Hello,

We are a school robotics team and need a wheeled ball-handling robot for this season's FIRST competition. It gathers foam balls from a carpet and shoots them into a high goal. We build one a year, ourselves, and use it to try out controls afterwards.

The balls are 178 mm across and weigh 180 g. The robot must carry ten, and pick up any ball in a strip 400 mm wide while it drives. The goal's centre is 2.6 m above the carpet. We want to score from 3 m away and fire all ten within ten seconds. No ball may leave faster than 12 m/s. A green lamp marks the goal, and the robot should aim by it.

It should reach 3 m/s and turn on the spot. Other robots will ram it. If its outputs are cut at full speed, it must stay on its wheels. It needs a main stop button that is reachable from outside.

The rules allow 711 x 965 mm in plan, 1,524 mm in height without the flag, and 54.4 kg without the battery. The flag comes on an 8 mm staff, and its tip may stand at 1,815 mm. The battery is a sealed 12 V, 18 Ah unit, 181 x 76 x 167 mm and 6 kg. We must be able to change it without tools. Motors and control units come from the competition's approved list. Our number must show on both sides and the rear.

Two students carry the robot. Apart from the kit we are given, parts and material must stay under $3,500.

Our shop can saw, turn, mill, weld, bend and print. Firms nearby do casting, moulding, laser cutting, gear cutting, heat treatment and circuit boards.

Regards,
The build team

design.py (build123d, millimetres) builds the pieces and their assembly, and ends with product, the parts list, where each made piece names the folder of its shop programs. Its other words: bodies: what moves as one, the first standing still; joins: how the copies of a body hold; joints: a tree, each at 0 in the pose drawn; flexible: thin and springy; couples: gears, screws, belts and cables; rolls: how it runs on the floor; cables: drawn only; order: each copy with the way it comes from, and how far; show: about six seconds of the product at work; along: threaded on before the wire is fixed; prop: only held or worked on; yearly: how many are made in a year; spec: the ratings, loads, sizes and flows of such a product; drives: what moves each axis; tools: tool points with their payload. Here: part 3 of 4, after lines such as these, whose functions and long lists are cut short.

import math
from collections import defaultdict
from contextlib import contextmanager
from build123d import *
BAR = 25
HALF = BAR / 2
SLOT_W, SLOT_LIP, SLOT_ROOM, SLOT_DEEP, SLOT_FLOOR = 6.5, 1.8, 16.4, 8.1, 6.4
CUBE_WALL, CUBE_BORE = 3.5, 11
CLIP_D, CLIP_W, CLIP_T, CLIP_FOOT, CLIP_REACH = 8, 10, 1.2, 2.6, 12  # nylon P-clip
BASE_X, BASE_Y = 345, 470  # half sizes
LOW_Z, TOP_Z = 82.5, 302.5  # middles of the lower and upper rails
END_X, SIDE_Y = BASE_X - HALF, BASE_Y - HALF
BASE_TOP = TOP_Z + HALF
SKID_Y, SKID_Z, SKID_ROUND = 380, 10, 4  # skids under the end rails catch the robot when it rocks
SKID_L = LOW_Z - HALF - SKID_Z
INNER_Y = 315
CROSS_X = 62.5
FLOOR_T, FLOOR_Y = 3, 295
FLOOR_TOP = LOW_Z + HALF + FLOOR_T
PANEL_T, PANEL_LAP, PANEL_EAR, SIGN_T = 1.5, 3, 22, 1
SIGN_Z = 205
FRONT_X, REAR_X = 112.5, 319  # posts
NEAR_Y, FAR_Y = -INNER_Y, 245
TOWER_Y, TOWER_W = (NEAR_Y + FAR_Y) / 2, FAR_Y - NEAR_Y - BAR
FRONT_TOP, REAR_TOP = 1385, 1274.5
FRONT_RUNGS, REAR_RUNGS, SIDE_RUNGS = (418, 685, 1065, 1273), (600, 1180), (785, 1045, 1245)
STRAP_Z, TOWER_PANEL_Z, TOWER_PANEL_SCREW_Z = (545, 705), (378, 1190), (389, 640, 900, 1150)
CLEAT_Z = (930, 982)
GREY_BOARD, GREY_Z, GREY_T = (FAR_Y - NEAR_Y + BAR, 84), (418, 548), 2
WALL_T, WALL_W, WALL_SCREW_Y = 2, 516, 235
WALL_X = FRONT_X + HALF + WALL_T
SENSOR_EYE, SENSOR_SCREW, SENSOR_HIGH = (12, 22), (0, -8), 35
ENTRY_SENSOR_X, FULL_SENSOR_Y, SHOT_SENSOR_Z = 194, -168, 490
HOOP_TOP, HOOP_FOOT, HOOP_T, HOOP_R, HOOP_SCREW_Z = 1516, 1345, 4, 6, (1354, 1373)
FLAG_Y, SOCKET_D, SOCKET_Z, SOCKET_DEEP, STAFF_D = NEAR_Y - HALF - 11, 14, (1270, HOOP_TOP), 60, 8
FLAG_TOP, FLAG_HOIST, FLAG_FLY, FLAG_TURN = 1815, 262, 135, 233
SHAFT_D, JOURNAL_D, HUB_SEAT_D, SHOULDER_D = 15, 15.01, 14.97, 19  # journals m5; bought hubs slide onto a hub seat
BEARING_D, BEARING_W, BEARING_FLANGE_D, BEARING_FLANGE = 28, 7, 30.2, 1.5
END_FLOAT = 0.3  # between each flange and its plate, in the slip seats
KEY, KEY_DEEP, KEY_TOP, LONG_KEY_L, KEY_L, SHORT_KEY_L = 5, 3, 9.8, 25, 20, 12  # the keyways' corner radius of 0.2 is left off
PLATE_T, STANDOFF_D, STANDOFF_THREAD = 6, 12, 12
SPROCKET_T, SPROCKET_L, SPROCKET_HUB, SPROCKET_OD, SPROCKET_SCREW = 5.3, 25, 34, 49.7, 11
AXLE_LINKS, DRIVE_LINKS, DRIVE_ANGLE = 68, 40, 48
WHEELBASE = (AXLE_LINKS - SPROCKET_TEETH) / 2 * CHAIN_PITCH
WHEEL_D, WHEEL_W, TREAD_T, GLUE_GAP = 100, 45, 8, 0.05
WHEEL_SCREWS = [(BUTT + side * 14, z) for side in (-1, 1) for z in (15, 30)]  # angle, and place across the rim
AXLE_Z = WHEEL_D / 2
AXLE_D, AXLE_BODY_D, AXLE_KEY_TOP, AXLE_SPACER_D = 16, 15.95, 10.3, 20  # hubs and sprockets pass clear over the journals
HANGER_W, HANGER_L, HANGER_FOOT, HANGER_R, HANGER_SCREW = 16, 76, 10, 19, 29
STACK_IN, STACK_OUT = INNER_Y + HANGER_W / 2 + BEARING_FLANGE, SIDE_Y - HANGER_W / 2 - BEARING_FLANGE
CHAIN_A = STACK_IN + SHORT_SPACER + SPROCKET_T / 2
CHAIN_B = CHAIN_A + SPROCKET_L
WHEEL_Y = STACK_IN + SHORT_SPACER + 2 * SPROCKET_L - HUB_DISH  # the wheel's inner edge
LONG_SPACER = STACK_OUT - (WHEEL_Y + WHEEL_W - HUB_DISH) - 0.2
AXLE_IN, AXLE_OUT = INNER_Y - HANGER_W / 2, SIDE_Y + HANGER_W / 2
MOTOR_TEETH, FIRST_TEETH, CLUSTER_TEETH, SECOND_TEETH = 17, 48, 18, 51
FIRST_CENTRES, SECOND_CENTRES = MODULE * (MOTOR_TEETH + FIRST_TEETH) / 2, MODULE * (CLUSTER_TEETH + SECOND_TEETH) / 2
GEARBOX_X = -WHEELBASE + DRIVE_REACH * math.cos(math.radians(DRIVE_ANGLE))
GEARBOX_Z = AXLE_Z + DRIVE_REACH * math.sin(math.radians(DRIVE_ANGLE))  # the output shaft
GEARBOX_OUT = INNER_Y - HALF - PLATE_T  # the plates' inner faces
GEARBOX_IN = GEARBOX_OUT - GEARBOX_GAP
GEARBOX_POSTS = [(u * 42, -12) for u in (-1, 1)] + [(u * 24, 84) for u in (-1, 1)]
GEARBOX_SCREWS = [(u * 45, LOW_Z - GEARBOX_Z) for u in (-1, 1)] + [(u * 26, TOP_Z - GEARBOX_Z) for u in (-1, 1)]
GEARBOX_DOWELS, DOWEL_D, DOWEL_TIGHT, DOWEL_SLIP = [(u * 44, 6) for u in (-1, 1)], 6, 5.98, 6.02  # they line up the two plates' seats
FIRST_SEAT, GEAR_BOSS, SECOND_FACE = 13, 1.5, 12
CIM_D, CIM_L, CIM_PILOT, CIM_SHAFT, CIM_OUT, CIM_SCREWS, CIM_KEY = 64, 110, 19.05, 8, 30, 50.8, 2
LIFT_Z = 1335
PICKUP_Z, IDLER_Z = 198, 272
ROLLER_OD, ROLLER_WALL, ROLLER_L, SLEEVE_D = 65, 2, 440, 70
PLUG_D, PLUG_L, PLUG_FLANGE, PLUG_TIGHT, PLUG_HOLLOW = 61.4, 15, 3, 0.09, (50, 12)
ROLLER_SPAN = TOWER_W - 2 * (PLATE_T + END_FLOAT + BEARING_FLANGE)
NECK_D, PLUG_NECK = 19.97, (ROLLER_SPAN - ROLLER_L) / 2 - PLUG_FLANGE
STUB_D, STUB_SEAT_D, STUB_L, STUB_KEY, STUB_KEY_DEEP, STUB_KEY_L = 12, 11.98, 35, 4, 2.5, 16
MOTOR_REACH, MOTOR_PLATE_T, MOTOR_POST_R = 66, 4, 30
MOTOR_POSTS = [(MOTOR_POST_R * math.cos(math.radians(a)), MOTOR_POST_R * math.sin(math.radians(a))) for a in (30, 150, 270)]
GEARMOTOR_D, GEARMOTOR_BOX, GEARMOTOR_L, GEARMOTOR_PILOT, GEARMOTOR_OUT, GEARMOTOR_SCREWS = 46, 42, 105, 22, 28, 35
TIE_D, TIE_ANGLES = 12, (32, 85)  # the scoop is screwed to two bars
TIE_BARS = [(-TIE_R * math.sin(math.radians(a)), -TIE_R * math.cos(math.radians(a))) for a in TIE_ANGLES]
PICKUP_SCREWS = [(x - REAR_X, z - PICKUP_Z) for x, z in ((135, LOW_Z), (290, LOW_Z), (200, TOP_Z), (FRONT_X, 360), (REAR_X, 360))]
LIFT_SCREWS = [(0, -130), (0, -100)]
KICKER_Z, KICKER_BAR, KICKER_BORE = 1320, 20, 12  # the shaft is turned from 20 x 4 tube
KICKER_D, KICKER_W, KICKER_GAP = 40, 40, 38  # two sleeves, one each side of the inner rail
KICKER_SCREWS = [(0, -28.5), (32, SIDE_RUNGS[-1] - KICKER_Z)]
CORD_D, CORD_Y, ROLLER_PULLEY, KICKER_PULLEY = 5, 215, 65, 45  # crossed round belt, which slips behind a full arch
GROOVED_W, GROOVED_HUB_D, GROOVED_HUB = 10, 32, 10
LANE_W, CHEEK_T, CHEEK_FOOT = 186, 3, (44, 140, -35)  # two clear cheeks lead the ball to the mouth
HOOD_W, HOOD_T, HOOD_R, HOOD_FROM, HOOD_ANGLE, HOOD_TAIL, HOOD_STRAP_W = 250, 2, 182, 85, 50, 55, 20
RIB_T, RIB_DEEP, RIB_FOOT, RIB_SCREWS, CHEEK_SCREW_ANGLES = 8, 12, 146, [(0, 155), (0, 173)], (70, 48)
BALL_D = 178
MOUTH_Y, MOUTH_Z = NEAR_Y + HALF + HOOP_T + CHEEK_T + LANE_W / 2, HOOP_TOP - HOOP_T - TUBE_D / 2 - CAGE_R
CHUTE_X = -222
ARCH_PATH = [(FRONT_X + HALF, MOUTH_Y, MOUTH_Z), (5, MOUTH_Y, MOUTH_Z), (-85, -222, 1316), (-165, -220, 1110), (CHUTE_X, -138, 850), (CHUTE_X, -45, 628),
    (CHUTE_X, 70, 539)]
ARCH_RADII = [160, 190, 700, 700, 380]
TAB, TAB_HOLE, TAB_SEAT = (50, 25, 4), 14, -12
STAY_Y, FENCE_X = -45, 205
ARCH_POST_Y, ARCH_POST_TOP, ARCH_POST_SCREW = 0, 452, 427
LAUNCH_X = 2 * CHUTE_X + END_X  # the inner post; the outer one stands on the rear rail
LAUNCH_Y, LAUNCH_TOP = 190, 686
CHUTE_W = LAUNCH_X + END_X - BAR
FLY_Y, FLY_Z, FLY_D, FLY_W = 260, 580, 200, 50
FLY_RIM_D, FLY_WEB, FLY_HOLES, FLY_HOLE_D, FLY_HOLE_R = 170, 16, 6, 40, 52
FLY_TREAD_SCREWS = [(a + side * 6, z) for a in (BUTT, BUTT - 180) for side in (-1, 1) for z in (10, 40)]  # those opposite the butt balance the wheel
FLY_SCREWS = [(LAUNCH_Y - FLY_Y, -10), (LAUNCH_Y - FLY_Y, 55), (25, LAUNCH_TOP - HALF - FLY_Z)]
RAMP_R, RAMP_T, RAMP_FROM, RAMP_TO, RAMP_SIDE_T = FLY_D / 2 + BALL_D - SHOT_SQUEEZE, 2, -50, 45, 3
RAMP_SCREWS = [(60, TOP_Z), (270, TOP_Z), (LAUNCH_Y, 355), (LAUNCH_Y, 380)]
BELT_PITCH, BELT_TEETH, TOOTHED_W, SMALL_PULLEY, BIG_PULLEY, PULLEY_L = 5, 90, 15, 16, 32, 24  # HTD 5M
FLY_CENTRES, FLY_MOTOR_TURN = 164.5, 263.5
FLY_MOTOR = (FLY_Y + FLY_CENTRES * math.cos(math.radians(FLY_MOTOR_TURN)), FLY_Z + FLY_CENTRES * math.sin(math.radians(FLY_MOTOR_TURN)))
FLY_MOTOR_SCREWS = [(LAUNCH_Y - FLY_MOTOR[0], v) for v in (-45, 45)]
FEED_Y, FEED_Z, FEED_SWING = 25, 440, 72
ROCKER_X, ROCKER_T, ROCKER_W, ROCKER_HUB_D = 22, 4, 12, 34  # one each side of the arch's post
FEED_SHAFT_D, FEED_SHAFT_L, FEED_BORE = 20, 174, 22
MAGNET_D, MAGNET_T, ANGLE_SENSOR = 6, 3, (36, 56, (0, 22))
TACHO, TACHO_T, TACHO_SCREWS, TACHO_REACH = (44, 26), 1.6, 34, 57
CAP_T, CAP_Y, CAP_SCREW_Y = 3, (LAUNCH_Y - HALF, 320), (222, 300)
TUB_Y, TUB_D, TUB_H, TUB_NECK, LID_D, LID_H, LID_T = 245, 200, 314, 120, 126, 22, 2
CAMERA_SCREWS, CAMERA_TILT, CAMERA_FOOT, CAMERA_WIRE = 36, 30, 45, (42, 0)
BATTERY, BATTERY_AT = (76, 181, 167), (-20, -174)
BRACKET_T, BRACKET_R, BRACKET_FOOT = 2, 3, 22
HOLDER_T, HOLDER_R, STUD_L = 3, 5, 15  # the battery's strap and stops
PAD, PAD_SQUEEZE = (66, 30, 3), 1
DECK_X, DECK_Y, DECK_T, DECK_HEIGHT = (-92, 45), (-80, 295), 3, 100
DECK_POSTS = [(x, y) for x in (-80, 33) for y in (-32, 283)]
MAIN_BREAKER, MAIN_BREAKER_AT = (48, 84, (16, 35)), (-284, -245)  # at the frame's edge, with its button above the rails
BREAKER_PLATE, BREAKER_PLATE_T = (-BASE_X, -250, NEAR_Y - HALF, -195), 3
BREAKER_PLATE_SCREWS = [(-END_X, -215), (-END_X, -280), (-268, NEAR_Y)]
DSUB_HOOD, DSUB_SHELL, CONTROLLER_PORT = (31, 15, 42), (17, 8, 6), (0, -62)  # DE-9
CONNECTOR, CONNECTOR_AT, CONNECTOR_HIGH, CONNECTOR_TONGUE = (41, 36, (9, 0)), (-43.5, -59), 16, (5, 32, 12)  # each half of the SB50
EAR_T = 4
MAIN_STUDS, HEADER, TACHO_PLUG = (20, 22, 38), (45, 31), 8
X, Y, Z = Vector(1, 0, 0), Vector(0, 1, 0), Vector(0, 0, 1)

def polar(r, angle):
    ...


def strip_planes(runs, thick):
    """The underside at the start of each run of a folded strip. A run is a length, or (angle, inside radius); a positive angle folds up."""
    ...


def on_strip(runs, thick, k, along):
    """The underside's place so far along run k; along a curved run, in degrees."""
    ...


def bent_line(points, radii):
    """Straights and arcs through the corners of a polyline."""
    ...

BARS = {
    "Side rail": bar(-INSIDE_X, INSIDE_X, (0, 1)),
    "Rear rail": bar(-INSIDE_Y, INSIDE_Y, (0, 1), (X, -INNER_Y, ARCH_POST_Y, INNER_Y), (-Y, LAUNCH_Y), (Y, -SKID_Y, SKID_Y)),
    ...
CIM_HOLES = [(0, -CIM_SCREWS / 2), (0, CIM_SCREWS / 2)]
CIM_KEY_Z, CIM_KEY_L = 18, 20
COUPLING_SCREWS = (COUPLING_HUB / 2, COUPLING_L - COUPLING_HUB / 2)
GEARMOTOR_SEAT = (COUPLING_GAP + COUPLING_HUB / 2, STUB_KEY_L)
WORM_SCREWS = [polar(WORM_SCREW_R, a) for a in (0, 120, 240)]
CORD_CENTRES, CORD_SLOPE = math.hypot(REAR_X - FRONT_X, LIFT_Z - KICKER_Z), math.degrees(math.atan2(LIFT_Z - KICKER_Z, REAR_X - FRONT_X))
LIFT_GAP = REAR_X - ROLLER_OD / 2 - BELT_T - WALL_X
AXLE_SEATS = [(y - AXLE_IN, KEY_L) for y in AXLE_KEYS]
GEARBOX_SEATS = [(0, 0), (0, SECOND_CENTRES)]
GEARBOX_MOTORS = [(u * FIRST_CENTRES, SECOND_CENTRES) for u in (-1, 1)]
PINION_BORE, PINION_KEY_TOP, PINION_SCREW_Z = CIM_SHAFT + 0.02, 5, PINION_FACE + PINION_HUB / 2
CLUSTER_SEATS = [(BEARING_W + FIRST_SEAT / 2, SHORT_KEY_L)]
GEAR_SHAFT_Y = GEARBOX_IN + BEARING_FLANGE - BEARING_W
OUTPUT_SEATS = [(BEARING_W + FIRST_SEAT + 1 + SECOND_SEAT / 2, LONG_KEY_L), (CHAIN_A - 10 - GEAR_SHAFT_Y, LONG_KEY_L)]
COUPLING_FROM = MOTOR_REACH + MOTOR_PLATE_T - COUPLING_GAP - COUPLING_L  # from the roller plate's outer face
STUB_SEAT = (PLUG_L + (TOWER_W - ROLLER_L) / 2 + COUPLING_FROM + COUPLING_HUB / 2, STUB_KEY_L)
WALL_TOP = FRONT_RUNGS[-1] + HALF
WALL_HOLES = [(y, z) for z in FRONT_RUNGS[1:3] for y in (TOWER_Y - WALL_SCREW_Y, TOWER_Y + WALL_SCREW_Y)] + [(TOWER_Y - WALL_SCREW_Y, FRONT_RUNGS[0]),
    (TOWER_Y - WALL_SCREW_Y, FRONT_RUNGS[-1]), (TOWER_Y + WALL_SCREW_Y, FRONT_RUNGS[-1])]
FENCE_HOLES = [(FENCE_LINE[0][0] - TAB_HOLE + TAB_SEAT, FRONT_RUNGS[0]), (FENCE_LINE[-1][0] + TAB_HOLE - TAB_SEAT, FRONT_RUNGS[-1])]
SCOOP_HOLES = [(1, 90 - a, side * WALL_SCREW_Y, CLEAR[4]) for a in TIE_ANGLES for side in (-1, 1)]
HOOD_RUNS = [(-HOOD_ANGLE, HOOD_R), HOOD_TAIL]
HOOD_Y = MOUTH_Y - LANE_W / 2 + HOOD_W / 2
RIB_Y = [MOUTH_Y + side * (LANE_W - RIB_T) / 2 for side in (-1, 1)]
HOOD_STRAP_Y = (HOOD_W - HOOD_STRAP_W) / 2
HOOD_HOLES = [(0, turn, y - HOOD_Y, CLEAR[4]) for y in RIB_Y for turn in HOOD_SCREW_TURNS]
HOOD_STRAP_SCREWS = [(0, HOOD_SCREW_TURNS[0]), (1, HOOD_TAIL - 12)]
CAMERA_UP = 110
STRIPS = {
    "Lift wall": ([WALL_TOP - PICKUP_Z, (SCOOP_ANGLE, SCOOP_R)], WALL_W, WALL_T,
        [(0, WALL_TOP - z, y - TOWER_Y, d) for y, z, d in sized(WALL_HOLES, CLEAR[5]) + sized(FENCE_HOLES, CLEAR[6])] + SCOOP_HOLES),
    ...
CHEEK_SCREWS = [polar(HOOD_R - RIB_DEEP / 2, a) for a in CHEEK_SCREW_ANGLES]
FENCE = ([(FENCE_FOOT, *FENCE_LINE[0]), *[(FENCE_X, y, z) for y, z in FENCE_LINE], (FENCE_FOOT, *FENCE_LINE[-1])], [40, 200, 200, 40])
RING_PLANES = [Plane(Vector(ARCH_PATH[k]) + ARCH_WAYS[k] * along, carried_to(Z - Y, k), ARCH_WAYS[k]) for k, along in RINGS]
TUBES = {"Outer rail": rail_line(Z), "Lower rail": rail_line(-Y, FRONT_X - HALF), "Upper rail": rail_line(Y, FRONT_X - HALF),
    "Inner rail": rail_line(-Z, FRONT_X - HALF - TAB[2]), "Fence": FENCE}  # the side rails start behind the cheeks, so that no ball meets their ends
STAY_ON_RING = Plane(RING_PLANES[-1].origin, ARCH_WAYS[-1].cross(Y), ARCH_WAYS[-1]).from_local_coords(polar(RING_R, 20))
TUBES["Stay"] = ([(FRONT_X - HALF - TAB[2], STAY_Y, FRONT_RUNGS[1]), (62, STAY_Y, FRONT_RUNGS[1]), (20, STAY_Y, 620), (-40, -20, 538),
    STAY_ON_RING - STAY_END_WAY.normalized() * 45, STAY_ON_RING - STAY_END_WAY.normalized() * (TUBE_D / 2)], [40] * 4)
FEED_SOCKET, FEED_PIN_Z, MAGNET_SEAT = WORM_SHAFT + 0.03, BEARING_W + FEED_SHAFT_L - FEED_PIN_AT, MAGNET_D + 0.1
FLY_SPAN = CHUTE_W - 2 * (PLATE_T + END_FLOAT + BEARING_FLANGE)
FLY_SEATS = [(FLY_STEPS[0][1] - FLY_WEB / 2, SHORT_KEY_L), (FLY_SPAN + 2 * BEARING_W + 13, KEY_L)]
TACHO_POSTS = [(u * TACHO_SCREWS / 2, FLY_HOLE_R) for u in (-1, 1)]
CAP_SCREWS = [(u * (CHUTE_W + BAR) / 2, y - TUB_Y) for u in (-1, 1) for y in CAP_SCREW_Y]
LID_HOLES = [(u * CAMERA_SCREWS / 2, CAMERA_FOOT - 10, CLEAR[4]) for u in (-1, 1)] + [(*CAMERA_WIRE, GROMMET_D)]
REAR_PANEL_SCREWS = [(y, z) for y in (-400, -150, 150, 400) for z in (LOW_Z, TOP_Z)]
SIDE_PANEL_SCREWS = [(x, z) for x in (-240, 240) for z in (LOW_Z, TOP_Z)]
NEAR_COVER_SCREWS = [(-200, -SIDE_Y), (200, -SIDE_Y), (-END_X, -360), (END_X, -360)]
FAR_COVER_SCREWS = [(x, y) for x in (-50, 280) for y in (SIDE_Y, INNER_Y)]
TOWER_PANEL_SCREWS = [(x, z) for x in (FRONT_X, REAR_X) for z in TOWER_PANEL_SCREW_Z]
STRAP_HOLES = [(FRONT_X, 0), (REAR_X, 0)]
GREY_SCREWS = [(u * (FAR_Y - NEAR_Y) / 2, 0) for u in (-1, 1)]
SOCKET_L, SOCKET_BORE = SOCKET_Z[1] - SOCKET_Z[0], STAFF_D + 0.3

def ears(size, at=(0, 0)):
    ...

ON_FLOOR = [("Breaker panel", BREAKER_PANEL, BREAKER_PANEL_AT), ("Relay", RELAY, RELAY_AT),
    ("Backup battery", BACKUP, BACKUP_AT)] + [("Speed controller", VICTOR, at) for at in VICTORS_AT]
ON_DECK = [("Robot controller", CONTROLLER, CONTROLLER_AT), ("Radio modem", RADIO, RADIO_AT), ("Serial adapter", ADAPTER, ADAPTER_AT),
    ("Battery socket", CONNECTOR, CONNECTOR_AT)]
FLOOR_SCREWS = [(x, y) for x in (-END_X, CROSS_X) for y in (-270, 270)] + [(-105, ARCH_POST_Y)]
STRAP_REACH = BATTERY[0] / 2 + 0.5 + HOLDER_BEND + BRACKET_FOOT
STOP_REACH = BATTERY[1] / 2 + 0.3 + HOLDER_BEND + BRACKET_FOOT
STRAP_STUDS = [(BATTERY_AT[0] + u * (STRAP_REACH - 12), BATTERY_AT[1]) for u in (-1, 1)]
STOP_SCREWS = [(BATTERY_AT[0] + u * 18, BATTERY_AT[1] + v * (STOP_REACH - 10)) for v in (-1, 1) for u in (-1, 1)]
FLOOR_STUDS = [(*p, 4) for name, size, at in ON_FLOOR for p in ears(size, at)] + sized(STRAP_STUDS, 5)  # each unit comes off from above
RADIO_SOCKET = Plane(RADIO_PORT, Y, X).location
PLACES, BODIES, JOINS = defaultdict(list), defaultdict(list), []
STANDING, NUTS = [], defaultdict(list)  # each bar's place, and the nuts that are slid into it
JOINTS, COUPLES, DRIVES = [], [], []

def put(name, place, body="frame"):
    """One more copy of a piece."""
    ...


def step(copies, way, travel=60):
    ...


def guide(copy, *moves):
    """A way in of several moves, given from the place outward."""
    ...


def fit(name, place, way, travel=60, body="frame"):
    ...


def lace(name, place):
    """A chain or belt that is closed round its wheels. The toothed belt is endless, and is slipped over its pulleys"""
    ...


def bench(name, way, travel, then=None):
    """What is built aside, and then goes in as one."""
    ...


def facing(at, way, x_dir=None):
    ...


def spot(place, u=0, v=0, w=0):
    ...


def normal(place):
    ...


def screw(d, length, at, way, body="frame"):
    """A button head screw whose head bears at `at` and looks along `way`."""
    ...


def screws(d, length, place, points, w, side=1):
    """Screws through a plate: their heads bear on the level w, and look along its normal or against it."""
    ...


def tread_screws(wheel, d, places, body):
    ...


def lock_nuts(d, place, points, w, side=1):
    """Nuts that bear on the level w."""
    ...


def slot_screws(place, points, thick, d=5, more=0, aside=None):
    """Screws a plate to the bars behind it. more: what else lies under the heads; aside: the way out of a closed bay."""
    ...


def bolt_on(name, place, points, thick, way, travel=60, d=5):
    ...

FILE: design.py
def stand(name, axis, at, way, start=None):
    """Places a bar along an axis; `at` lies on that axis in the plane through the origin."""
    size = BARS[name]
    plane = Plane(Vector(at) + axis * (size["start"] if start is None else start), Y if axis == X else -X if axis == Y else X, axis)
    copy = fit(name, plane.location, way)
    STANDING.append((copy, plane, size["length"]))
    return plane, size["length"]


def end_screw(member, end, through=BAR - SLOT_DEEP):
    """Draws a bar's tapped end against the bar or the corner cube that it meets."""
    plane, length = member
    way = plane.z_dir * (1 if end else -1)
    size = 16 if through == CUBE_WALL else 30
    step(screw(6, size, plane.origin + plane.z_dir * end * length + way * through, way), way, size + BAR - through + 10)


def between(name, axis, at, way, ends=(0, 1), start=None):
    member = stand(name, axis, at, way, start)
    for end in ends:
        end_screw(member, end)
    return member


def bearing(place, body, shaft, seat=None, name="Bearing"):
    """A flanged bearing, with its flange's underside at `place`; seat: the plate that it is pressed into."""
    rings = [put(f"{name} outer ring", place), put(f"{name} inner ring", place, body)]
    JOINS.extend([ring, other, "press"] for ring, other in zip(rings, (seat, shaft)) if other)
    return rings


def next_copy(name, ahead=1):
    return f"{name}-{len(PLACES[name]) + ahead}"


def key(shaft, seat, body, d=SHAFT_D, width=KEY, deep=KEY_DEEP, travel=10):
    z, length = seat
    return fit(f"Key {width}x{length}", shaft * Plane((d / 2 - deep, 0, z), Z, X).location, Plane(shaft).x_dir, travel, body)


def set_screw(hub, z, tip, body, d=5, travel=12):
    """Its tip bears on the key or flat, `tip` from the axis."""
    return fit(f"Set screw M{d}", hub * Plane((tip + 6, 0, z), Z, X).location, Plane(hub).x_dir, travel, body)


def hinge(name, at, axis, **limits):
    JOINTS.append({"name": name, "type": "hinge", "on": "frame", "moves": name, "at": list(at), "axis": list(axis), **limits})
    return name


def lengthways(x, y, z):
    """A plate in the plane of x and z; its thickness lies toward -y."""
    return Plane((x, y, z), X, -Y).location


def crossways(x, y, z):
    """A plate in the plane of y and z; its thickness lies toward +x."""
    return Plane((x, y, z), Y, X).location


def outward(side, x, y, z, turn=0):
    """An axis along y, pointing out of the robot on that side; its x is turned up from +x."""
    c, s = polar(1, turn)
    return Plane((x, side * y, z), (c, 0, s), Y * side).location


FLIP = Rot(180, 0, 0)
KEY_BACK = SHAFT_D / 2 - KEY_DEEP + KEY  # from the axis


def build_base():
    for z, up in ((LOW_Z, 1), (TOP_Z, -1)):
        rear = stand("Rear rail", Y, (-END_X, 0, z), Z)
        sides = {}
        for s in (-1, 1):
            for end in (-1, 1):
                fit("Corner cube", Plane((end * END_X, s * SIDE_Y, z), X * -end if end * s * up > 0 else Y * -s, Z * up).location, Z)
            sides[s] = stand("Side rail", X, (0, s * SIDE_Y, z), Z)
            for member, end in ((rear, s > 0), (sides[s], 0), (sides[s], 1)):
                end_screw(member, end, CUBE_WALL)
        between("Near inner rail", X, (0, NEAR_Y, z), Z, (0,))
        stub = stand("Stub rail", Y, (END_X, 0, z), Z)
        end_screw(stub, 0, CUBE_WALL)
        front = stand("Front rail", Y, (END_X, 0, z), Z)
        end_screw(front, 1, CUBE_WALL)
        between("Far inner rail", X, (0, INNER_Y, z), Z)
        between("Cross rail", Y, (CROSS_X, 0, z), Z)
        between("Tower sill", X, (0, FAR_Y, z), Z, (0,))
        end_screw(stub, 1)
        end_screw(front, 0)
        if up > 0:
            between("Floor rail", X, (0, ARCH_POST_Y, z), Z)
            for x in (-END_X, END_X):
                for y in (-SKID_Y, SKID_Y):
                    skid = Plane((x, y, SKID_Z), X, Z)
                    fit("Skid", skid.location, -Z)
                    end_screw((skid, SKID_L), 1)
            posts = [stand("Corner post", Z, (end * END_X, s * SIDE_Y, 0), Z) for s in (-1, 1) for end in (-1, 1)]
        else:
            between("Cross rail", Y, (LAUNCH_X, 0, z), Z)
            between("Chute rail", X, (0, ARCH_POST_Y, z), Z)
        for post in posts:
            end_screw(post, up < 0, CUBE_WALL)


def build_tower():
    for side, y in (("Near", NEAR_Y), ("Far", FAR_Y)):
        between(f"{side} front post", Z, (FRONT_X, y, 0), Z, (0,))
        between(f"{side} rear post", Z, (REAR_X, y, 0), Z, (0,))
        for z in SIDE_RUNGS:
            between("Side rung", X, (0, y, z), Y * math.copysign(1, y))
    bolt_on("Tower panel", lengthways(0, NEAR_Y + HALF + PANEL_T, 0), TOWER_PANEL_SCREWS, PANEL_T, Y)
    bolt_on("Tower panel", lengthways(0, FAR_Y - HALF, 0), TOWER_PANEL_SCREWS, PANEL_T, -Y)
    for z in FRONT_RUNGS:
        between("Tower rung", Y, (FRONT_X, 0, z), -X)
    rungs = crossways(FRONT_X + HALF, 0, 0)
    fit("Lift wall", Plane((FRONT_X + HALF, TOWER_Y, WALL_TOP), -Z, X).location, X, 260)
    slot_screws(rungs, WALL_HOLES, WALL_T)
    with bench("fence", X, 260):
        fence = fit("Fence", Pos(FENCE[0][0]), X)
        for (y, z), way in zip(FENCE_HOLES, (-Y, Y)):
            JOINS.append([fence, fit("Weld tab", facing(Vector(WALL_X, y, z) - way * TAB_HOLE, X, way), -X), "weld"])
    slot_screws(rungs, FENCE_HOLES, WALL_T, 6, TAB[2])
    bolt_on("Ball sensor", facing((ENTRY_SENSOR_X, FAR_Y, BASE_TOP), Z, -Y), [SENSOR_SCREW], 2, Z, 20)  # it looks across the whole belt


def roller(body, z, driven=0):
    """A tube with a plug pressed into each end; driven: the side of its motor."""
    tube = fit("Roller tube", Plane((REAR_X, TOWER_Y - ROLLER_L / 2, z), Z, Y).location, Z, body=body)
    plugs = {}
    for s in (-1, 1):
        plugs[s] = fit("Drive plug" if s == driven else "Idle plug", outward(s, REAR_X, s * TOWER_Y + ROLLER_L / 2 - PLUG_L, z, 90), Y * s, body=body)
        JOINS.append([tube, plugs[s], "press"])
    return tube, plugs


PLATE_IN = TOWER_W / 2 - PLATE_T  # from the tower's middle to the roller plates


def roller_plates(name, x, z, rollers, posts):
    """Presses a bearing onto each end of the rollers, and slips a plate over them; its standoffs are screwed to it first."""
    plates = {}
    for s in (-1, 1):
        plates[s] = lengthways(x, TOWER_Y + s * PLATE_IN + PLATE_T * (s > 0), z)
        for body, height, journals in rollers:
            step(bearing(outward(s, x, s * TOWER_Y + PLATE_IN - END_FLOAT, height) * FLIP, body, journals[s]), Y * s)
        if not posts.get(s):
            fit(name, plates[s], Y * s)
            continue
        with bench(next_copy(name).lower(), Y * s, 60):
            fit(name, plates[s], Z)
            step([put("Motor standoff" if posts[s] == MOTOR_POSTS else "Short standoff", outward(s, x + u, s * TOWER_Y + TOWER_W / 2, z + v))
                for u, v in posts[s]], Y * s)
            screws(5, 16, plates[s], posts[s], PLATE_T * (s > 0), s)
    return plates


def gear_motor(name, body, side, z):
    """A planetary gear motor on its plate, keyed to the end of a roller by a jaw coupling."""
    at = lambda y: outward(side, REAR_X, side * TOWER_Y + y, z, 90)
    face = TOWER_W / 2 + MOTOR_REACH + MOTOR_PLATE_T
    coupling, shaft = at(TOWER_W / 2 + COUPLING_FROM), at(face) * FLIP
    key(at(ROLLER_L / 2 - PLUG_L), STUB_SEAT, body, STUB_D, STUB_KEY, STUB_KEY_DEEP, 40)
    fit("Coupling", coupling, Y * side, body=body)
    plate = lengthways(REAR_X, TOWER_Y + side * face + MOTOR_PLATE_T * (side < 0), z)
    with bench(name.lower(), Y * side, 30):
        fit("Gear motor plate", plate, Z)
        unit = step([put(name, shaft * Rot(0, 0, 90)), put(name + " shaft", shaft, body)], Y * side)
        screws(4, 10, plate, [(u * GEARMOTOR_SCREWS / 2, 0) for u in (-1, 1)], MOTOR_PLATE_T * (side > 0), side)
        key(shaft, GEARMOTOR_SEAT, body, STUB_D, STUB_KEY, STUB_KEY_DEEP)
    screws(5, 12, plate, MOTOR_POSTS, MOTOR_PLATE_T * (side < 0), -side)
    for w in COUPLING_SCREWS:
        set_screw(coupling, w, STUB_D / 2 - STUB_KEY_DEEP + STUB_KEY, body, travel=40)
    return unit


def grooved_pulley(name, x, z, body):
    place = outward(1, x, CORD_Y, z, 90) * FLIP
    copy = fit(name, place, Y, 40, body)
    set_screw(place, (GROOVED_W + GROOVED_HUB) / 2, NECK_D / 2, body)
    return copy


def build_kicker(lift, driver):
    kicker = hinge("kicker", (FRONT_X, TOWER_Y, KICKER_Z), Y)
    with bench("kicker unit", Z, 120):
        shaft = fit("Kicker shaft", outward(1, FRONT_X, TOWER_Y - ROLLER_SPAN / 2 - BEARING_W, KICKER_Z), Z, body=kicker)
        for y in (MOUTH_Y + KICKER_GAP / 2, MOUTH_Y - KICKER_GAP / 2 - KICKER_W):
            JOINS.append([shaft, fit("Kicker sleeve", outward(1, FRONT_X, y, KICKER_Z), -Y, 180, kicker), "glue"])
        pulley = grooved_pulley("Kicker pulley", FRONT_X, KICKER_Z, kicker)
        plates = roller_plates("Kicker plate", FRONT_X, KICKER_Z, [(kicker, KICKER_Z, {-1: shaft, 1: shaft})], {})
    for plate in plates.values():
        slot_screws(plate, KICKER_SCREWS, PLATE_T)
    belt = lace("Kicker belt", lengthways(FRONT_X, CORD_Y, KICKER_Z) * Rot(0, 0, CORD_SLOPE))
    COUPLES.append({"follows": kicker, "drive": lift, "between": [pulley, driver], "belt": belt, "crossed": True})


def build_lift():
    pickup, idler, lift = [hinge(name, (REAR_X, TOWER_Y, z), Y) for name, z in (("pickup", PICKUP_Z), ("lower lift roller", IDLER_Z), ("lift", LIFT_Z))]
    with bench("pickup unit", X, 300):
        pickup_tube, pickup_plugs = roller(pickup, PICKUP_Z, 1)
        JOINS.append([pickup_tube, fit("Pickup sleeve", Plane((REAR_X, TOWER_Y - ROLLER_L / 2, PICKUP_Z), Z, Y).location, Y, 560, pickup), "glue"])
        idler_tube, idler_plugs = roller(idler, IDLER_Z)
        plates = roller_plates("Pickup plate", REAR_X, PICKUP_Z, [(pickup, PICKUP_Z, pickup_plugs), (idler, IDLER_Z, idler_plugs)], {1: MOTOR_POSTS})
    for plate in plates.values():
        slot_screws(plate, PICKUP_SCREWS, PLATE_T)
    for angle, (u, v) in zip(TIE_ANGLES, TIE_BARS):
        fit("Tie bar", outward(1, REAR_X + u, TOWER_Y - PLATE_IN, PICKUP_Z + v, 90 - angle), -X, 30)
    for s, plate in plates.items():
        screws(5, 16, plate, TIE_BARS, PLATE_T * (s < 0), -s)
    for k, along, across, d in SCOOP_HOLES:
        screws(4, 10, PLACES["Lift wall"][0] * on_strip(STRIPS["Lift wall"][0], WALL_T, k, along), [(0, across)], WALL_T)
    DRIVES.append({"joint": pickup, "by": gear_motor("Pickup motor", pickup, 1, PICKUP_Z), "rated": 0.7, "peak": 3, "speed": 1900 * 6})
    for z in REAR_RUNGS:
        between("Tower rung", Y, (REAR_X, 0, z), X)
    jack_top = LIFT_Z - MOTOR_POST_R - STANDOFF_D / 2
    for y in (NEAR_Y, FAR_Y):  # jack screws under the lowest standoffs tension the belt
        fit("Jack nut", Pos(REAR_X, y, REAR_TOP), Z)
        fit("Jack screw", Pos(REAR_X, y, jack_top - 4), Z)
    with bench("top roller", Z, 200):
        lift_tube, lift_plugs = roller(lift, LIFT_Z, -1)
        pulley = grooved_pulley("Roller pulley", REAR_X, LIFT_Z, lift)
        plates = roller_plates("Lift plate", REAR_X, LIFT_Z, [(lift, LIFT_Z, lift_plugs)], {-1: MOTOR_POSTS, 1: MOTOR_POSTS[2:]})
    for plate in plates.values():
        slot_screws(plate, LIFT_SCREWS, PLATE_T)
    DRIVES.append({"joint": lift, "by": gear_motor("Lift motor", lift, -1, LIFT_Z), "rated": 2.5, "peak": 12, "speed": 500 * 6})
    belt = lace("Lift belt", Plane((REAR_X, TOWER_Y, IDLER_Z), Z, Y).location)
    COUPLES.append({"follows": idler, "drive": lift, "between": [idler_tube, lift_tube], "belt": belt})
    build_kicker(lift, pulley)


def sprocket(name, place, body, way, d):
    copy = fit(name, place, way, 110, body)
    set_screw(place, SPROCKET_SCREW, d / 2 - KEY_DEEP + KEY, body)
    return copy


def build_axle(body, s, x, turn, chains):
    """A live axle with its wheel, its sprockets and both hangers."""
    at = lambda y: outward(s, x, y, AXLE_Z, turn)
    hinge(body, (x, s * (WHEEL_Y + WHEEL_W / 2), AXLE_Z), Y)
    sprockets, hangers = {}, []
    with bench(body, -Z, 110):
        axle = fit("Axle", at(AXLE_IN), Z, body=body)
        key(at(AXLE_IN), AXLE_SEATS[2], body, AXLE_D)
        hub = fit("Wheel hub", at(WHEEL_Y), Y * s, 110, body)
        tyre = fit("Wheel tread", at(WHEEL_Y), Y * s, 110, body)
        JOINS.append([hub, tyre, "glue"])
        tread_screws(at(WHEEL_Y), WHEEL_D, WHEEL_SCREWS, body)
        fit("Long spacer", at(STACK_OUT - LONG_SPACER - 0.1), Y * s, body=body)
        for y, seat in ((CHAIN_B, AXLE_SEATS[1]), (CHAIN_A, AXLE_SEATS[0])):
            if y in chains:
                key(at(AXLE_IN), seat, body, AXLE_D)
                sprockets[y] = sprocket("Sprocket", at(y), body, Y * -s, AXLE_D)
            else:
                fit("Sprocket spacer", at(y - SPROCKET_T / 2), Y * -s, 110, body)
        fit("Short spacer", at(STACK_IN), Y * -s, body=body)
        for y, inward in ((INNER_Y, s), (SIDE_Y, -s)):
            face = Vector(x, s * y + inward * HANGER_W / 2, AXLE_Z)
            step(bearing(facing(face, Y * inward), body, axle), Y * -inward)
            fit("Axle hanger", facing(face, Y * inward, X * -inward), Y * -inward)
            hangers.append(Pos(x, s * y, LOW_Z - HALF - HANGER_FOOT))
    for foot in hangers:
        slot_screws(foot, [(-HANGER_SCREW, 0), (HANGER_SCREW, 0)], HANGER_FOOT, 6)
    return tyre, sprockets


def cim(place, turn, body):
    """A CIM motor, screwed to the plate that lies on its face."""
    way = normal(place)
    unit = step([put("CIM motor", place), put("CIM shaft", place * Rot(0, 0, turn), body)], -way, 50)
    for u, v in CIM_HOLES:
        fit("Motor screw", place * Pos(u, v, PLATE_T), way, 15)
    return unit

def build_gearbox(name, s):
    at = lambda u, y, v, turn=0: outward(s, GEARBOX_X + u, y, GEARBOX_Z + v, turn)
    output, cluster = [hinge(f"{name} {part}", spot(at(u, GEARBOX_IN, v)), Y) for part, (u, v) in zip(("output shaft", "cluster gear"), GEARBOX_SEATS)]
    inner, outer = [lengthways(GEARBOX_X, s * y + PLATE_T * (s > 0), GEARBOX_Z) for y in (GEARBOX_IN - PLATE_T, GEARBOX_OUT)]
    motors, pinions = [], []
    with bench(name + " gearbox", Y * -s, 70):
        plate = fit("Gearbox motor plate", inner, Z)
        JOINS.extend([fit("Dowel", at(u, GEARBOX_IN - PLATE_T, v), Y * s, 20), plate, "press"] for u, v in GEARBOX_DOWELS)
        for (u, v), end in zip(GEARBOX_MOTORS, ("rear", "front")):
            place, turn = at(u, GEARBOX_IN - PLATE_T, v), 180 * (u < 0)
            body = hinge(f"{name} {end} motor", spot(place), Y)
            motors.append(cim(place, turn, body))
            key(place * Rot(0, 0, turn), (CIM_KEY_Z, CIM_KEY_L), body, CIM_SHAFT, CIM_KEY, 1.2)
            seat = at(u, GEARBOX_IN + 2, v, turn)
            pinions.append((body, fit("Motor pinion", seat, Y * s, 40, body)))
            set_screw(seat, PINION_SCREW_Z, CIM_SHAFT / 2 - 1.2 + CIM_KEY, body, 4)
        shafts = {output: next_copy("Output shaft"), cluster: next_copy("Cluster shaft")}
        for body, (u, v) in zip(shafts, GEARBOX_SEATS):
            step(bearing(at(u, GEARBOX_IN, v), body, shafts[body], plate), Y * s)
        with bench(cluster, Y * s, 60):
            place = at(0, GEAR_SHAFT_Y, SECOND_CENTRES, 270)
            fit("Cluster shaft", place, Z, body=cluster)
            key(place, CLUSTER_SEATS[0], cluster)
            first = fit("First gear", at(0, GEARBOX_IN + BEARING_FLANGE + 0.05, SECOND_CENTRES, 270), Y * -s, body=cluster)
        place = at(0, GEAR_SHAFT_Y, 0, 270)
        fit("Output shaft", place, Y * s, body=output)
        key(place, OUTPUT_SEATS[0], output)
        second = fit("Second gear", at(0, GEARBOX_IN + BEARING_FLANGE + FIRST_SEAT + 1, 0, 270), Y * s, 90, output)
        for body, (u, v), kind in zip(shafts, GEARBOX_SEATS, ("Output bearing", "Bearing")):
            step(bearing(at(u, GEARBOX_OUT, v) * FLIP, body, shafts[body], next_copy("Gearbox outer plate"), kind), Y * s, 70)
        step([put("Short standoff", at(u, GEARBOX_IN, v)) for u, v in GEARBOX_POSTS], Y * s)
        screws(5, 16, inner, GEARBOX_POSTS, PLATE_T * (s > 0), s)
        fit("Gearbox outer plate", outer, Y * s)
        screws(5, 16, outer, GEARBOX_POSTS, PLATE_T * (s < 0), -s)
        key(place, OUTPUT_SEATS[1], output)
        driver = sprocket("Drive sprocket", at(0, CHAIN_A, 0, 270) * FLIP, output, Y * s, SHAFT_D)
    slot_screws(outer, GEARBOX_SCREWS, PLATE_T)
    COUPLES.append({"follows": cluster, "drive": output, "ratio": -SECOND_TEETH / CLUSTER_TEETH, "between": [shafts[cluster], second]})
    COUPLES.extend({"follows": body, "drive": cluster, "ratio": -FIRST_TEETH / MOTOR_TEETH, "between": [pinion, first]} for body, pinion in pinions)
    return output, driver, motors


WHEELS = []


def build_drive(name, s):
    rear, middle, front = [f"{name} {end} wheel" for end in ("rear", "middle", "front")]
    axles = {rear: build_axle(rear, s, -WHEELBASE, 90, (CHAIN_A, CHAIN_B)), middle: build_axle(middle, s, 0, 270, (CHAIN_A, CHAIN_B)),
        front: build_axle(front, s, WHEELBASE, 90, (CHAIN_A,))}
    WHEELS.extend([body, tyre] for body, (tyre, sprockets) in axles.items())
    output, driver, motors = build_gearbox(name, s)
    chain = lace("Axle chain", lengthways(-WHEELBASE, s * CHAIN_B, AXLE_Z))
    COUPLES.append({"follows": rear, "drive": middle, "between": [axles[rear][1][CHAIN_B], axles[middle][1][CHAIN_B]], "belt": chain})
    chain = lace("Axle chain", lengthways(0, s * CHAIN_A, AXLE_Z) * FLIP)
    COUPLES.append({"follows": front, "drive": middle, "between": [axles[front][1][CHAIN_A], axles[middle][1][CHAIN_A]], "belt": chain})
    chain = lace("Drive chain", lengthways(-WHEELBASE, s * CHAIN_A, AXLE_Z) * Rot(0, 0, DRIVE_ANGLE))
    COUPLES.append({"follows": output, "drive": rear, "between": [driver, axles[rear][1][CHAIN_A]], "belt": chain})
    DRIVES.append({"joint": middle, "by": motors[0], "rated": 10, "peak": 35, "speed": 660 * 6})  # both motors give this, and one is named


DECK_TOP = FLOOR_TOP + DECK_HEIGHT + DECK_T
UNDER = TOP_Z - HALF


def build_electrics():
    floor = Pos(0, 0, FLOOR_TOP - FLOOR_T)
    with bench("floor", -X, 460):
        sheet = fit("Floor", floor, Z)
        JOINS.extend([fit(f"Stud M{d}", floor * Pos(u, v), -Z, 20), sheet, "press"] for u, v, d in FLOOR_STUDS)
    slot_screws(floor, FLOOR_SCREWS, FLOOR_T)
    for s in (-1, 1):
        fit("Battery stop", Pos(BATTERY_AT[0], BATTERY_AT[1] + s * STOP_REACH, FLOOR_TOP) * Rot(0, 0, -90 * s), Z, 30)
    screws(5, 16, floor, STOP_SCREWS, FLOOR_T + HOLDER_T)
    lock_nuts(5, floor, STOP_SCREWS, 0, -1)
    for name, size, at in ON_FLOOR:
        fit(name, Pos(*at, FLOOR_TOP), Z, 30)
        lock_nuts(4, floor, ears(size, at), FLOOR_T + EAR_T)
    step([put("Deck standoff", Pos(x, y, FLOOR_TOP)) for x, y in DECK_POSTS], Z, 30)
    screws(5, 12, floor, DECK_POSTS, 0, -1)
    deck = Pos(0, 0, DECK_TOP - DECK_T)
    with bench("deck", Z, 130):
        fit("Deck", deck, Z)
        for name, size, at in ON_DECK:
            fit(name, Pos(*at, DECK_TOP), Z)
        holes = [p for name, size, at in ON_DECK for p in ears(size, at)]
        screws(4, 14, deck, holes, DECK_T + EAR_T)
        lock_nuts(4, deck, holes, 0, -1)
    screws(5, 12, deck, DECK_POSTS, DECK_T)
    for unit, port in (("Radio modem", RADIO_SOCKET), ("Robot controller", Pos(*CONTROLLER_PORT, HEADER[1]))):
        place = PLACES[unit][0] * port
        JOINS.append([fit("Radio plug", place, normal(place), 10), unit + "-1", "press"])


def build_main_breaker():
    plate, holes = Pos(0, 0, UNDER - BREAKER_PLATE_T), ears(MAIN_BREAKER, MAIN_BREAKER_AT)
    place = Pos(*MAIN_BREAKER_AT, UNDER)
    with bench("main breaker", -Z, 60):
        fit("Breaker plate", plate, Z)
        breaker = fit("Main breaker stop button", place, Z)
        screws(4, 14, plate, holes, BREAKER_PLATE_T + EAR_T)
        lock_nuts(4, plate, holes, 0, -1)
    slot_screws(plate, BREAKER_PLATE_SCREWS, BREAKER_PLATE_T)
    JOINS.extend([fit("Terminal boot", place * Pos(0, v * MAIN_STUDS[0], MAIN_STUDS[1]), Z, 20), breaker, "press"] for v in (-1, 1))


def build_battery():
    floor = Pos(0, 0, FLOOR_TOP)
    fit("Battery", floor * Pos(*BATTERY_AT), Z, 230)
    with bench("battery strap", Z, 230):
        strap = fit("Battery strap", floor * Pos(BATTERY_AT[0] - STRAP_REACH, BATTERY_AT[1]), Z)
        JOINS.append([strap, fit("Battery pad", floor * Pos(*BATTERY_AT, BATTERY[2] - PAD_SQUEEZE), -Z, 200), "glue"])
    step([put("Wing nut", floor * Pos(u, v, HOLDER_T) * Rot(0, 0, 90)) for u, v in STRAP_STUDS], Z, 15)
    plug = put("Battery plug", Pos(CONNECTOR_AT[0] + CONNECTOR[0], CONNECTOR_AT[1], DECK_TOP) * Rot(0, 0, 180))
    guide(plug, X * 12, Z * 130)
    JOINS.append([plug, "Battery socket-1", "press"])


CHUTE_OUT, CHUTE_IN = CHUTE_X - CHUTE_W / 2, CHUTE_X + CHUTE_W / 2  # the launcher posts' inner faces
TACHO_X = CHUTE_IN - PLATE_T - TACHO_REACH
LID_Z = LAUNCH_TOP + CAP_T


def along_x(x, y, z, turn=90):
    c, s = polar(1, turn)
    return Plane((x, y, z), (0, c, s), X).location


def build_launcher():
    feeder, flywheel, motor = (hinge("feeder", (CHUTE_X, FEED_Y, FEED_Z), -X, range=[0, FEED_SWING]), hinge("flywheel", (CHUTE_X, FLY_Y, FLY_Z), X),
        hinge("flywheel motor", (LAUNCH_X, *FLY_MOTOR), X))
    for x in (-END_X, LAUNCH_X):
        between("Launcher post", Z, (x, LAUNCH_Y, 0), Z, (0,))
    between("Arch post", Z, (CHUTE_X, ARCH_POST_Y, 0), Z, (0,))
    outer, inner = crossways(CHUTE_OUT, 0, 0), crossways(CHUTE_IN - RAMP_SIDE_T, 0, 0)
    feed = along_x(CHUTE_OUT - BEARING_FLANGE, FEED_Y, FEED_Z)
    with bench("ramp", Z, 420):
        u, v = polar(RAMP_R + RAMP_T, RAMP_TO - 90)
        floor = fit("Ramp floor", Plane((CHUTE_X, FLY_Y + u, FLY_Z + v), (0, v, -u), (0, -u, -v)).location, Z)
        sides = [fit("Ramp outer side", outer, -X), fit("Ramp inner side", inner, X)]
        JOINS.extend([floor, side, "weld"] for side in sides)
    for plate in (outer, inner):
        slot_screws(plate, RAMP_SCREWS[:2], RAMP_SIDE_T, aside=Z * -30)
        slot_screws(plate, RAMP_SCREWS[2:], RAMP_SIDE_T)
    with bench("escapement", X, 6, Z * 200):
        shaft = fit("Feed shaft", feed, Z, body=feeder)
        for s in (-1, 1):
            JOINS.append([shaft, fit("Feed rocker", crossways(CHUTE_X + s * ROCKER_X - ROCKER_T / 2, FEED_Y, FEED_Z), X * s, 110, feeder), "weld"])
        JOINS.append([shaft, fit("Magnet", feed, -X, 10, feeder), "glue"])
    step(bearing(crossways(CHUTE_OUT, FEED_Y, FEED_Z) * FLIP, feeder, shaft, sides[0]), -X)
    fit("Angle sensor", crossways(CHUTE_OUT, FEED_Y, FEED_Z) * FLIP, -X, 20)  # it ends the swing both ways
    screws(4, 14, outer, ears(ANGLE_SENSOR, (FEED_Y, FEED_Z)), -EAR_T, -1)
    lock_nuts(4, outer, ears(ANGLE_SENSOR, (FEED_Y, FEED_Z)), RAMP_SIDE_T)
    unit = step([put("Feeder motor", crossways(CHUTE_IN, FEED_Y, FEED_Z) * FLIP), put("Feeder motor shaft", along_x(CHUTE_IN, FEED_Y, FEED_Z) * FLIP, feeder)], X)
    screws(5, 10, inner, [(FEED_Y + u, FEED_Z + v) for u, v in WORM_SCREWS], 0, -1)
    JOINS.append([fit("Spring pin", feed * Plane((FEED_SHAFT_D / 2, 0, FEED_PIN_Z), Z, X).location, Z, 25, feeder), shaft, "press"])
    DRIVES.append({"joint": feeder, "by": unit, "rated": 2.5, "peak": 10, "speed": 80 * 6, "brake": True})  # the worm locks itself
    bolt_on("Ball sensor", facing((LAUNCH_X, LAUNCH_Y - HALF, SHOT_SENSOR_Z), -Y, -X), [SENSOR_SCREW], 2, -Y, 20)  # it sees each ball leave, and sends the rockers back

    for x in (-END_X, LAUNCH_X):
        between("Stub rail", Y, (x, 0, LAUNCH_TOP - HALF), Y, (0,), LAUNCH_Y + HALF)
    plates = [crossways(x, FLY_Y, FLY_Z) for x in (CHUTE_OUT, CHUTE_IN - PLATE_T)]
    with bench("flywheel", Y, 260):
        place = along_x(CHUTE_X - FLY_SPAN / 2 - BEARING_W, FLY_Y, FLY_Z)
        shaft = fit("Flywheel shaft", place, Z, body=flywheel)
        key(place, FLY_SEATS[0], flywheel)
        JOINS.append([fit(name, along_x(CHUTE_X - FLY_W / 2, FLY_Y, FLY_Z), -X, 140, flywheel) for name in ("Flywheel", "Flywheel tread")] + ["glue"])
        tread_screws(along_x(CHUTE_X - FLY_W / 2, FLY_Y, FLY_Z), FLY_D, FLY_TREAD_SCREWS, flywheel)
        fit("Flywheel spacer", along_x(CHUTE_X - FLY_SPAN / 2 + 0.1, FLY_Y, FLY_Z), -X, 120, flywheel)
        step(bearing(plates[0] * Pos(0, 0, PLATE_T + END_FLOAT), flywheel, shaft), -X)
        fit("Flywheel plate", plates[0], -X)
        step(bearing(plates[1] * Pos(0, 0, -END_FLOAT) * FLIP, flywheel, shaft), X)
        with bench("tacho", X, 100):
            board = crossways(TACHO_X, FLY_Y, FLY_Z + FLY_HOLE_R) * FLIP
            fit("Flywheel plate", plates[1], Z)
            step([put("Tacho standoff", crossways(TACHO_X, FLY_Y + u, FLY_Z + v)) for u, v in TACHO_POSTS], -X)
            screws(3, 12, plates[1], TACHO_POSTS, PLATE_T)
            fit("Tacho board", board, -X)
            step([put("Screw M3x8", board * Pos(u, 0, TACHO_T)) for u, v in TACHO_POSTS], -X, 10)
        key(place, FLY_SEATS[1], flywheel)
        seat = along_x(CHUTE_IN + 0.5 + PULLEY_L, FLY_Y, FLY_Z) * FLIP
        big = fit("Flywheel pulley", seat, X, body=flywheel)
        set_screw(seat, 3, KEY_BACK, flywheel, 4)
    for plate in plates:
        slot_screws(plate, FLY_SCREWS, PLATE_T)
    plate = crossways(LAUNCH_X + HALF, *FLY_MOTOR)
    with bench("flywheel motor", X, 60):
        fit("Launcher motor plate", plate, Z)
        place = along_x(LAUNCH_X + HALF + PLATE_T, *FLY_MOTOR) * FLIP
        unit = cim(place, 0, motor)
        key(place, (CIM_KEY_Z, CIM_KEY_L), motor, CIM_SHAFT, CIM_KEY, 1.2)
        seat = along_x(CHUTE_IN + 0.5 + PULLEY_L, *FLY_MOTOR) * FLIP
        small = fit("Motor pulley", seat, -X, 40, motor)
        set_screw(seat, 3, CIM_SHAFT / 2 - 1.2 + CIM_KEY, motor, 4)
    slot_screws(plate, FLY_MOTOR_SCREWS, PLATE_T)
    belt = lace("Flywheel belt", along_x(CHUTE_IN + 2 + TOOTHED_W / 2, FLY_Y, FLY_Z, FLY_MOTOR_TURN))
    COUPLES.append({"follows": motor, "drive": flywheel, "between": [small, big], "belt": belt})
    DRIVES.append({"joint": flywheel, "by": unit, "rated": 1.3, "peak": 4.6, "speed": 2650 * 6})

    cap = Pos(CHUTE_X, TUB_Y, LAUNCH_TOP)
    with bench("camera", Z, 60):
        fit("Launcher cap", cap, Z)
        lid = fit("Tub lid", cap * Pos(0, 0, CAP_T), Z)
        fit("Grommet", cap * Pos(*CAMERA_WIRE), Z, 30)
        bracket = cap * Pos(0, CAMERA_FOOT, CAP_T + LID_T) * Rot(0, 0, -90)
        fit("Camera bracket", bracket, Z)
        holes = [(u, v) for u, v, d in LID_HOLES[:2]]
        screws(4, 14, cap, holes, 0, -1)  # heads down, 5 clear of the flywheel
        lock_nuts(4, cap, holes, CAP_T + LID_T + BRACKET_T)
        back = bracket * strip_planes(STRIPS["Camera bracket"][0], BRACKET_T)[2].location * Pos(CAMERA_UP, 0, 0)
        fit("Camera", back * Pos(0, 0, BRACKET_T), normal(back))
        screws(3, 8, back, [(0, -24), (0, 24)], 0, -1)
    slot_screws(cap, CAP_SCREWS, CAP_T)
    JOINS.append([lid, fit("Camera tub", cap * Pos(0, 0, CAP_T + LID_T), Z, 200), "snap"])


def build_arch():
    hoop = Plane((FRONT_X, NEAR_Y + HALF, HOOP_FOOT), Z, Y).location
    front = FRONT_X - HALF
    tabs = [facing((front, MOUTH_Y, FRONT_RUNGS[-1] + TAB_HOLE), -X, -Z), facing((front, STAY_Y - TAB_SEAT, FRONT_RUNGS[1]), -X, Y),
        facing((CHUTE_X, ARCH_POST_Y - HALF, ARCH_POST_SCREW + TAB_HOLE), -Y, -Z)]
    with bench("arch", -X + Z * 0.3, 300):  # TIG welded on a jig
        frame = fit("Top hoop", hoop, Z)
        post = fit("Mouth post", lengthways(FRONT_X, MOUTH_Y + LANE_W / 2 + CHEEK_T + HOOP_T, KICKER_Z), Y)
        rails = {name: fit(name, Pos(TUBES[name][0][0]), -X, 20) for name in ("Outer rail", "Lower rail", "Upper rail", "Inner rail")}
        JOINS.extend([[frame, post, "weld"], [frame, rails["Outer rail"], "weld"], [frame, rails["Lower rail"], "weld"], [post, rails["Upper rail"], "weld"]])
        for plane in RING_PLANES:
            halves = [fit("Half ring", plane.location * Rot(0, 0, turn), plane.y_dir * side, 130) for turn, side in ((0, 1), (180, -1))]
            JOINS.append([*halves, "weld"])
            JOINS.extend([half, rails[name], "weld"] for half, names in zip(halves, (("Outer rail", "Upper rail"), ("Inner rail", "Lower rail")))
                for name in names)
        half_at = lambda point: halves[plane.to_local_coords(point).Y < 0]
        stay = fit("Stay", Pos(TUBES["Stay"][0][0]), X)
        JOINS.append([half_at(STAY_ON_RING), stay, "weld"])
        for tab, carried in zip(tabs, (rails["Inner rail"], stay, half_at(tabs[2].position))):
            JOINS.append([carried, fit("Weld tab", tab, X if tab is not tabs[2] else -Y), "weld"])
    for y in (NEAR_Y + HALF + HOOP_T, FAR_Y - HALF):
        slot_screws(lengthways(FRONT_X, y, 0), [(0, z) for z in HOOP_SCREW_Z], HOOP_T)
    for tab in tabs:
        slot_screws(tab, [(TAB_HOLE, 0)], TAB[2], 6)
    # A ball that stays in the mouth means a full arch, and stops the lift until the next shot.
    bolt_on("Ball sensor", facing((front, FULL_SENSOR_Y, FRONT_RUNGS[-1]), -X, Z), [SENSOR_SCREW], 2, -X, 20)


def build_hood():
    side = lambda y, thick: lengthways(FRONT_X, y + thick / 2, KICKER_Z)
    c, s = polar(1, HOOD_FROM)
    hood = Plane((FRONT_X + HOOD_R * c, HOOD_Y, KICKER_Z + HOOD_R * s), (s, 0, -c), (c, 0, s)).location
    with bench("hood", X, BAR + 0.5, Z * 240):
        for way, y in zip((-1, 1), RIB_Y):
            cheek = side(y + way * (RIB_T + CHEEK_T) / 2, CHEEK_T)
            fit("Hood rib", side(y, RIB_T), Z)
            fit("Hood cheek", cheek, Y * way)
            screws(4, 10, cheek, CHEEK_SCREWS, CHEEK_T * (way < 0), -way)
        fit("Hood", hood, X + Z)
        for k, along, across, d in HOOD_HOLES:
            screws(4, 10, hood * on_strip(HOOD_RUNS, HOOD_T, k, along), [(0, across)], HOOD_T)
        fit("Hood strap", hood * Pos(0, HOOD_STRAP_Y, HOOD_T), X + Z)
        for at in HOOD_STRAP_SCREWS:
            place = hood * on_strip(HOOD_RUNS, HOOD_T, *at)
            screws(4, 10, place, [(0, HOOD_STRAP_Y)], 0, -1)
            lock_nuts(4, place, [(0, HOOD_STRAP_Y)], 2 * HOOD_T)
    for way in (-1, 1):
        screws(5, 16, side(MOUTH_Y + way * (LANE_W / 2 + CHEEK_T + HOOP_T / 2), HOOP_T), RIB_SCREWS, HOOP_T * (way < 0), -way)


def build_skin():
    def sign(name, panel, place, way):
        JOINS.append([panel, fit(name, place, way), "glue"])

    rear = bolt_on("Rear panel", crossways(-BASE_X - PANEL_T, 0, 0), REAR_PANEL_SCREWS, PANEL_T, -X)
    near = bolt_on("Side panel", lengthways(0, -BASE_Y, 0), SIDE_PANEL_SCREWS, PANEL_T, -Y)
    far = bolt_on("Side panel", lengthways(0, BASE_Y + PANEL_T, 0), SIDE_PANEL_SCREWS, PANEL_T, Y)
    skin = PANEL_T + SIGN_T
    sign("Number plate", rear, crossways(-BASE_X - skin, 0, SIGN_Z + 4), -X)
    sign("Sponsor plate", rear, crossways(-BASE_X - skin, 360, SIGN_Z + 4), -X)
    sign("Number plate", near, lengthways(0, -BASE_Y - PANEL_T, SIGN_Z - 4), -Y)
    sign("Number plate", far, lengthways(-155, BASE_Y + skin, SIGN_Z - 28), Y)
    sign("Name plate", far, lengthways(175, BASE_Y + skin, SIGN_Z - 28), Y)
    bolt_on("Near cover", Pos(0, 0, BASE_TOP), NEAR_COVER_SCREWS, PANEL_T, Z)
    bolt_on("Far cover", Pos(0, 0, BASE_TOP), FAR_COVER_SCREWS, PANEL_T, Z)
    for z in STRAP_Z:
        bolt_on("Tower strap", lengthways(0, NEAR_Y - HALF, z), STRAP_HOLES, BRACKET_T, -Y)
    for z in GREY_Z:
        bolt_on("Grey board", crossways(FRONT_X - HALF - GREY_T, TOWER_Y, z), GREY_SCREWS, GREY_T, -X, 20)
    for z in CLEAT_Z:
        bolt_on("Cleat", facing((FRONT_X - HALF, FAR_Y, z), -X, -Z), [(8, 0)], HOOP_T, -X, 20)
    socket = Pos(FRONT_X + TAB_HOLE - TAB_SEAT, FLAG_Y, SOCKET_Z[0])
    tabs = [facing((FRONT_X + TAB_HOLE, NEAR_Y - HALF, z), -Y, -X) for z in (REAR_TOP + 13.5, 1365)]
    with bench("flag socket", -Y, 40):
        tube = fit("Flag socket", socket, Z)
        for tab in tabs:
            JOINS.append([tube, fit("Weld tab", tab, Y), "weld"])
    for tab in tabs:
        slot_screws(tab, [(TAB_HOLE, 0)], TAB[2], 6)
    staff, flag = step([put("Flag staff", socket * Pos(0, 0, SOCKET_L - SOCKET_DEEP)),
        put("Flag", socket * Pos(0, 0, FLAG_TOP - FLAG_HOIST - SOCKET_Z[0]) * Rot(0, 0, FLAG_TURN))], Z, 80)
    JOINS.append([staff, tube, "rests"])


BALL_STEP, LOWEST_BALL = 167, 40  # foam balls in a queue press each other a little; the lowest lies so far from the rails' ends
ARCH_BALLS = ["Orange ball", "Green ball", "Purple ball", "Green ball", "Purple ball", "Purple ball", "Black ball"]
LIFT_X, KICKER_REACH = WALL_X + LIFT_GAP / 2, HOOD_R + 1 - BALL_D / 2
LIFT_BALLS = [(LIFT_X, -208, 940), (LIFT_X, -90, 812)]


def load_balls():
    """The balls go in as they do in play: under the pickup roller, round the scoop, up the lift and over the kicker."""
    def round_axis(x, y, z, r, angles):
        return [Vector(x + u, y, z + v) for u, v in (polar(r, a) for a in angles)]

    def feed(name, points):
        y = points[-1].Y
        points += round_axis(REAR_X, y, PICKUP_Z, REAR_X - LIFT_X, (180, 210, 240)) + [Vector(x, y, BALL_D / 2) for x in (REAR_X, REAR_X + BALL_D)]
        guide(put(name, Pos(points[0])), *[b - a for a, b in zip(points, points[1:])])

    line = bent_line(ARCH_PATH[::-1], ARCH_RADII[::-1])
    over = round_axis(FRONT_X, MOUTH_Y, KICKER_Z, KICKER_REACH, (85, 60, 28)) + [Vector(LIFT_X, MOUTH_Y, KICKER_Z)]
    for k, name in enumerate(ARCH_BALLS):
        feed(name, [line.position_at((LOWEST_BALL + n * BALL_STEP / 2) / line.length) for n in range(2 * k, 2 * len(ARCH_BALLS) - 1)] + over)
    feed("Orange ball", over[2:])
    for centre in LIFT_BALLS:
        feed("Red ball", [Vector(centre)])


# ---------------------------------------------------------------- wiring
CABLES = []
MAIN_WIRE, MOTOR_WIRE, SMALL_WIRE, SIGNAL_WIRE = 7.5, 4, 2.5, 3  # 6, 10 and 16 AWG, and three cores of 24 AWG
RED, BLACK, GREY = "red rubber", "black rubber", "#d8d8d0 plastic"


def cable(d, finish, *corners):
    """A lead that runs straight from corner to corner, and turns at a little over three diameters' radius."""
    points = [Vector(c) for c in corners]
    ways = [(b - a).normalized() for a, b in zip(points, points[1:])]
    through = [(points[0], ways[0])]
    for corner, a, b in zip(points[1:], ways, ways[1:]):
        reach = 3.3 * d * math.tan(math.radians(a.get_angle(b) / 2))
        through += [(corner - a * reach, a), (corner + b * reach, b)]
    CABLES.append({"d": d, "finish": finish, "through": [["frame", list(at), list(way)] for at, way in through + [(points[-1], ways[-1])]]})


def pair(d, start, corners, end):
    """A red and a black lead, side by side. start, end: the middle between two terminals, and the way from it to the red one."""
    for s, finish in ((1, RED), (-1, BLACK)):
        cable(d, finish, Vector(start[0]) + start[1] * s, *[Vector(c) + Vector(-1, 1, 1) * 0.37 * d * s for c in corners], Vector(end[0]) + end[1] * s)


def clip_cables():
    """Screws P-clips into the slots. Each row: the way that the slot opens, the side of the loop, and the screws."""
    for way, side, points in (
        (-Z, -Y, [(-170, ARCH_POST_Y, UNDER)]),
        (-Z, Y, [(-255, ARCH_POST_Y, UNDER), (200, INNER_Y, UNDER)]),
        (-Z, X, [(CROSS_X, y, UNDER) for y in (-230, -60, 60, 285)] + [(LAUNCH_X, 150, UNDER)]),
        (-X, Y, [(FRONT_X - HALF, NEAR_Y, z) for z in (660, 900, 1140)]),
        (-Y, -Z, [(215, NEAR_Y - HALF, SIDE_RUNGS[-1])]),
        (X, -Y, [(LAUNCH_X + HALF, LAUNCH_Y, z) for z in (510, 585)]),
        (-X, -Z, [(FRONT_X - HALF, 120, FRONT_RUNGS[-1])]),
        (Y, -X, [(FRONT_X, FAR_Y + HALF, z) for z in (1180, 860, 500)]),
    ):
        for at in points:
            bolt_on("Cable clip", facing(at, way, side), [(0, 0)], CLIP_FOOT, way, 15, 4)
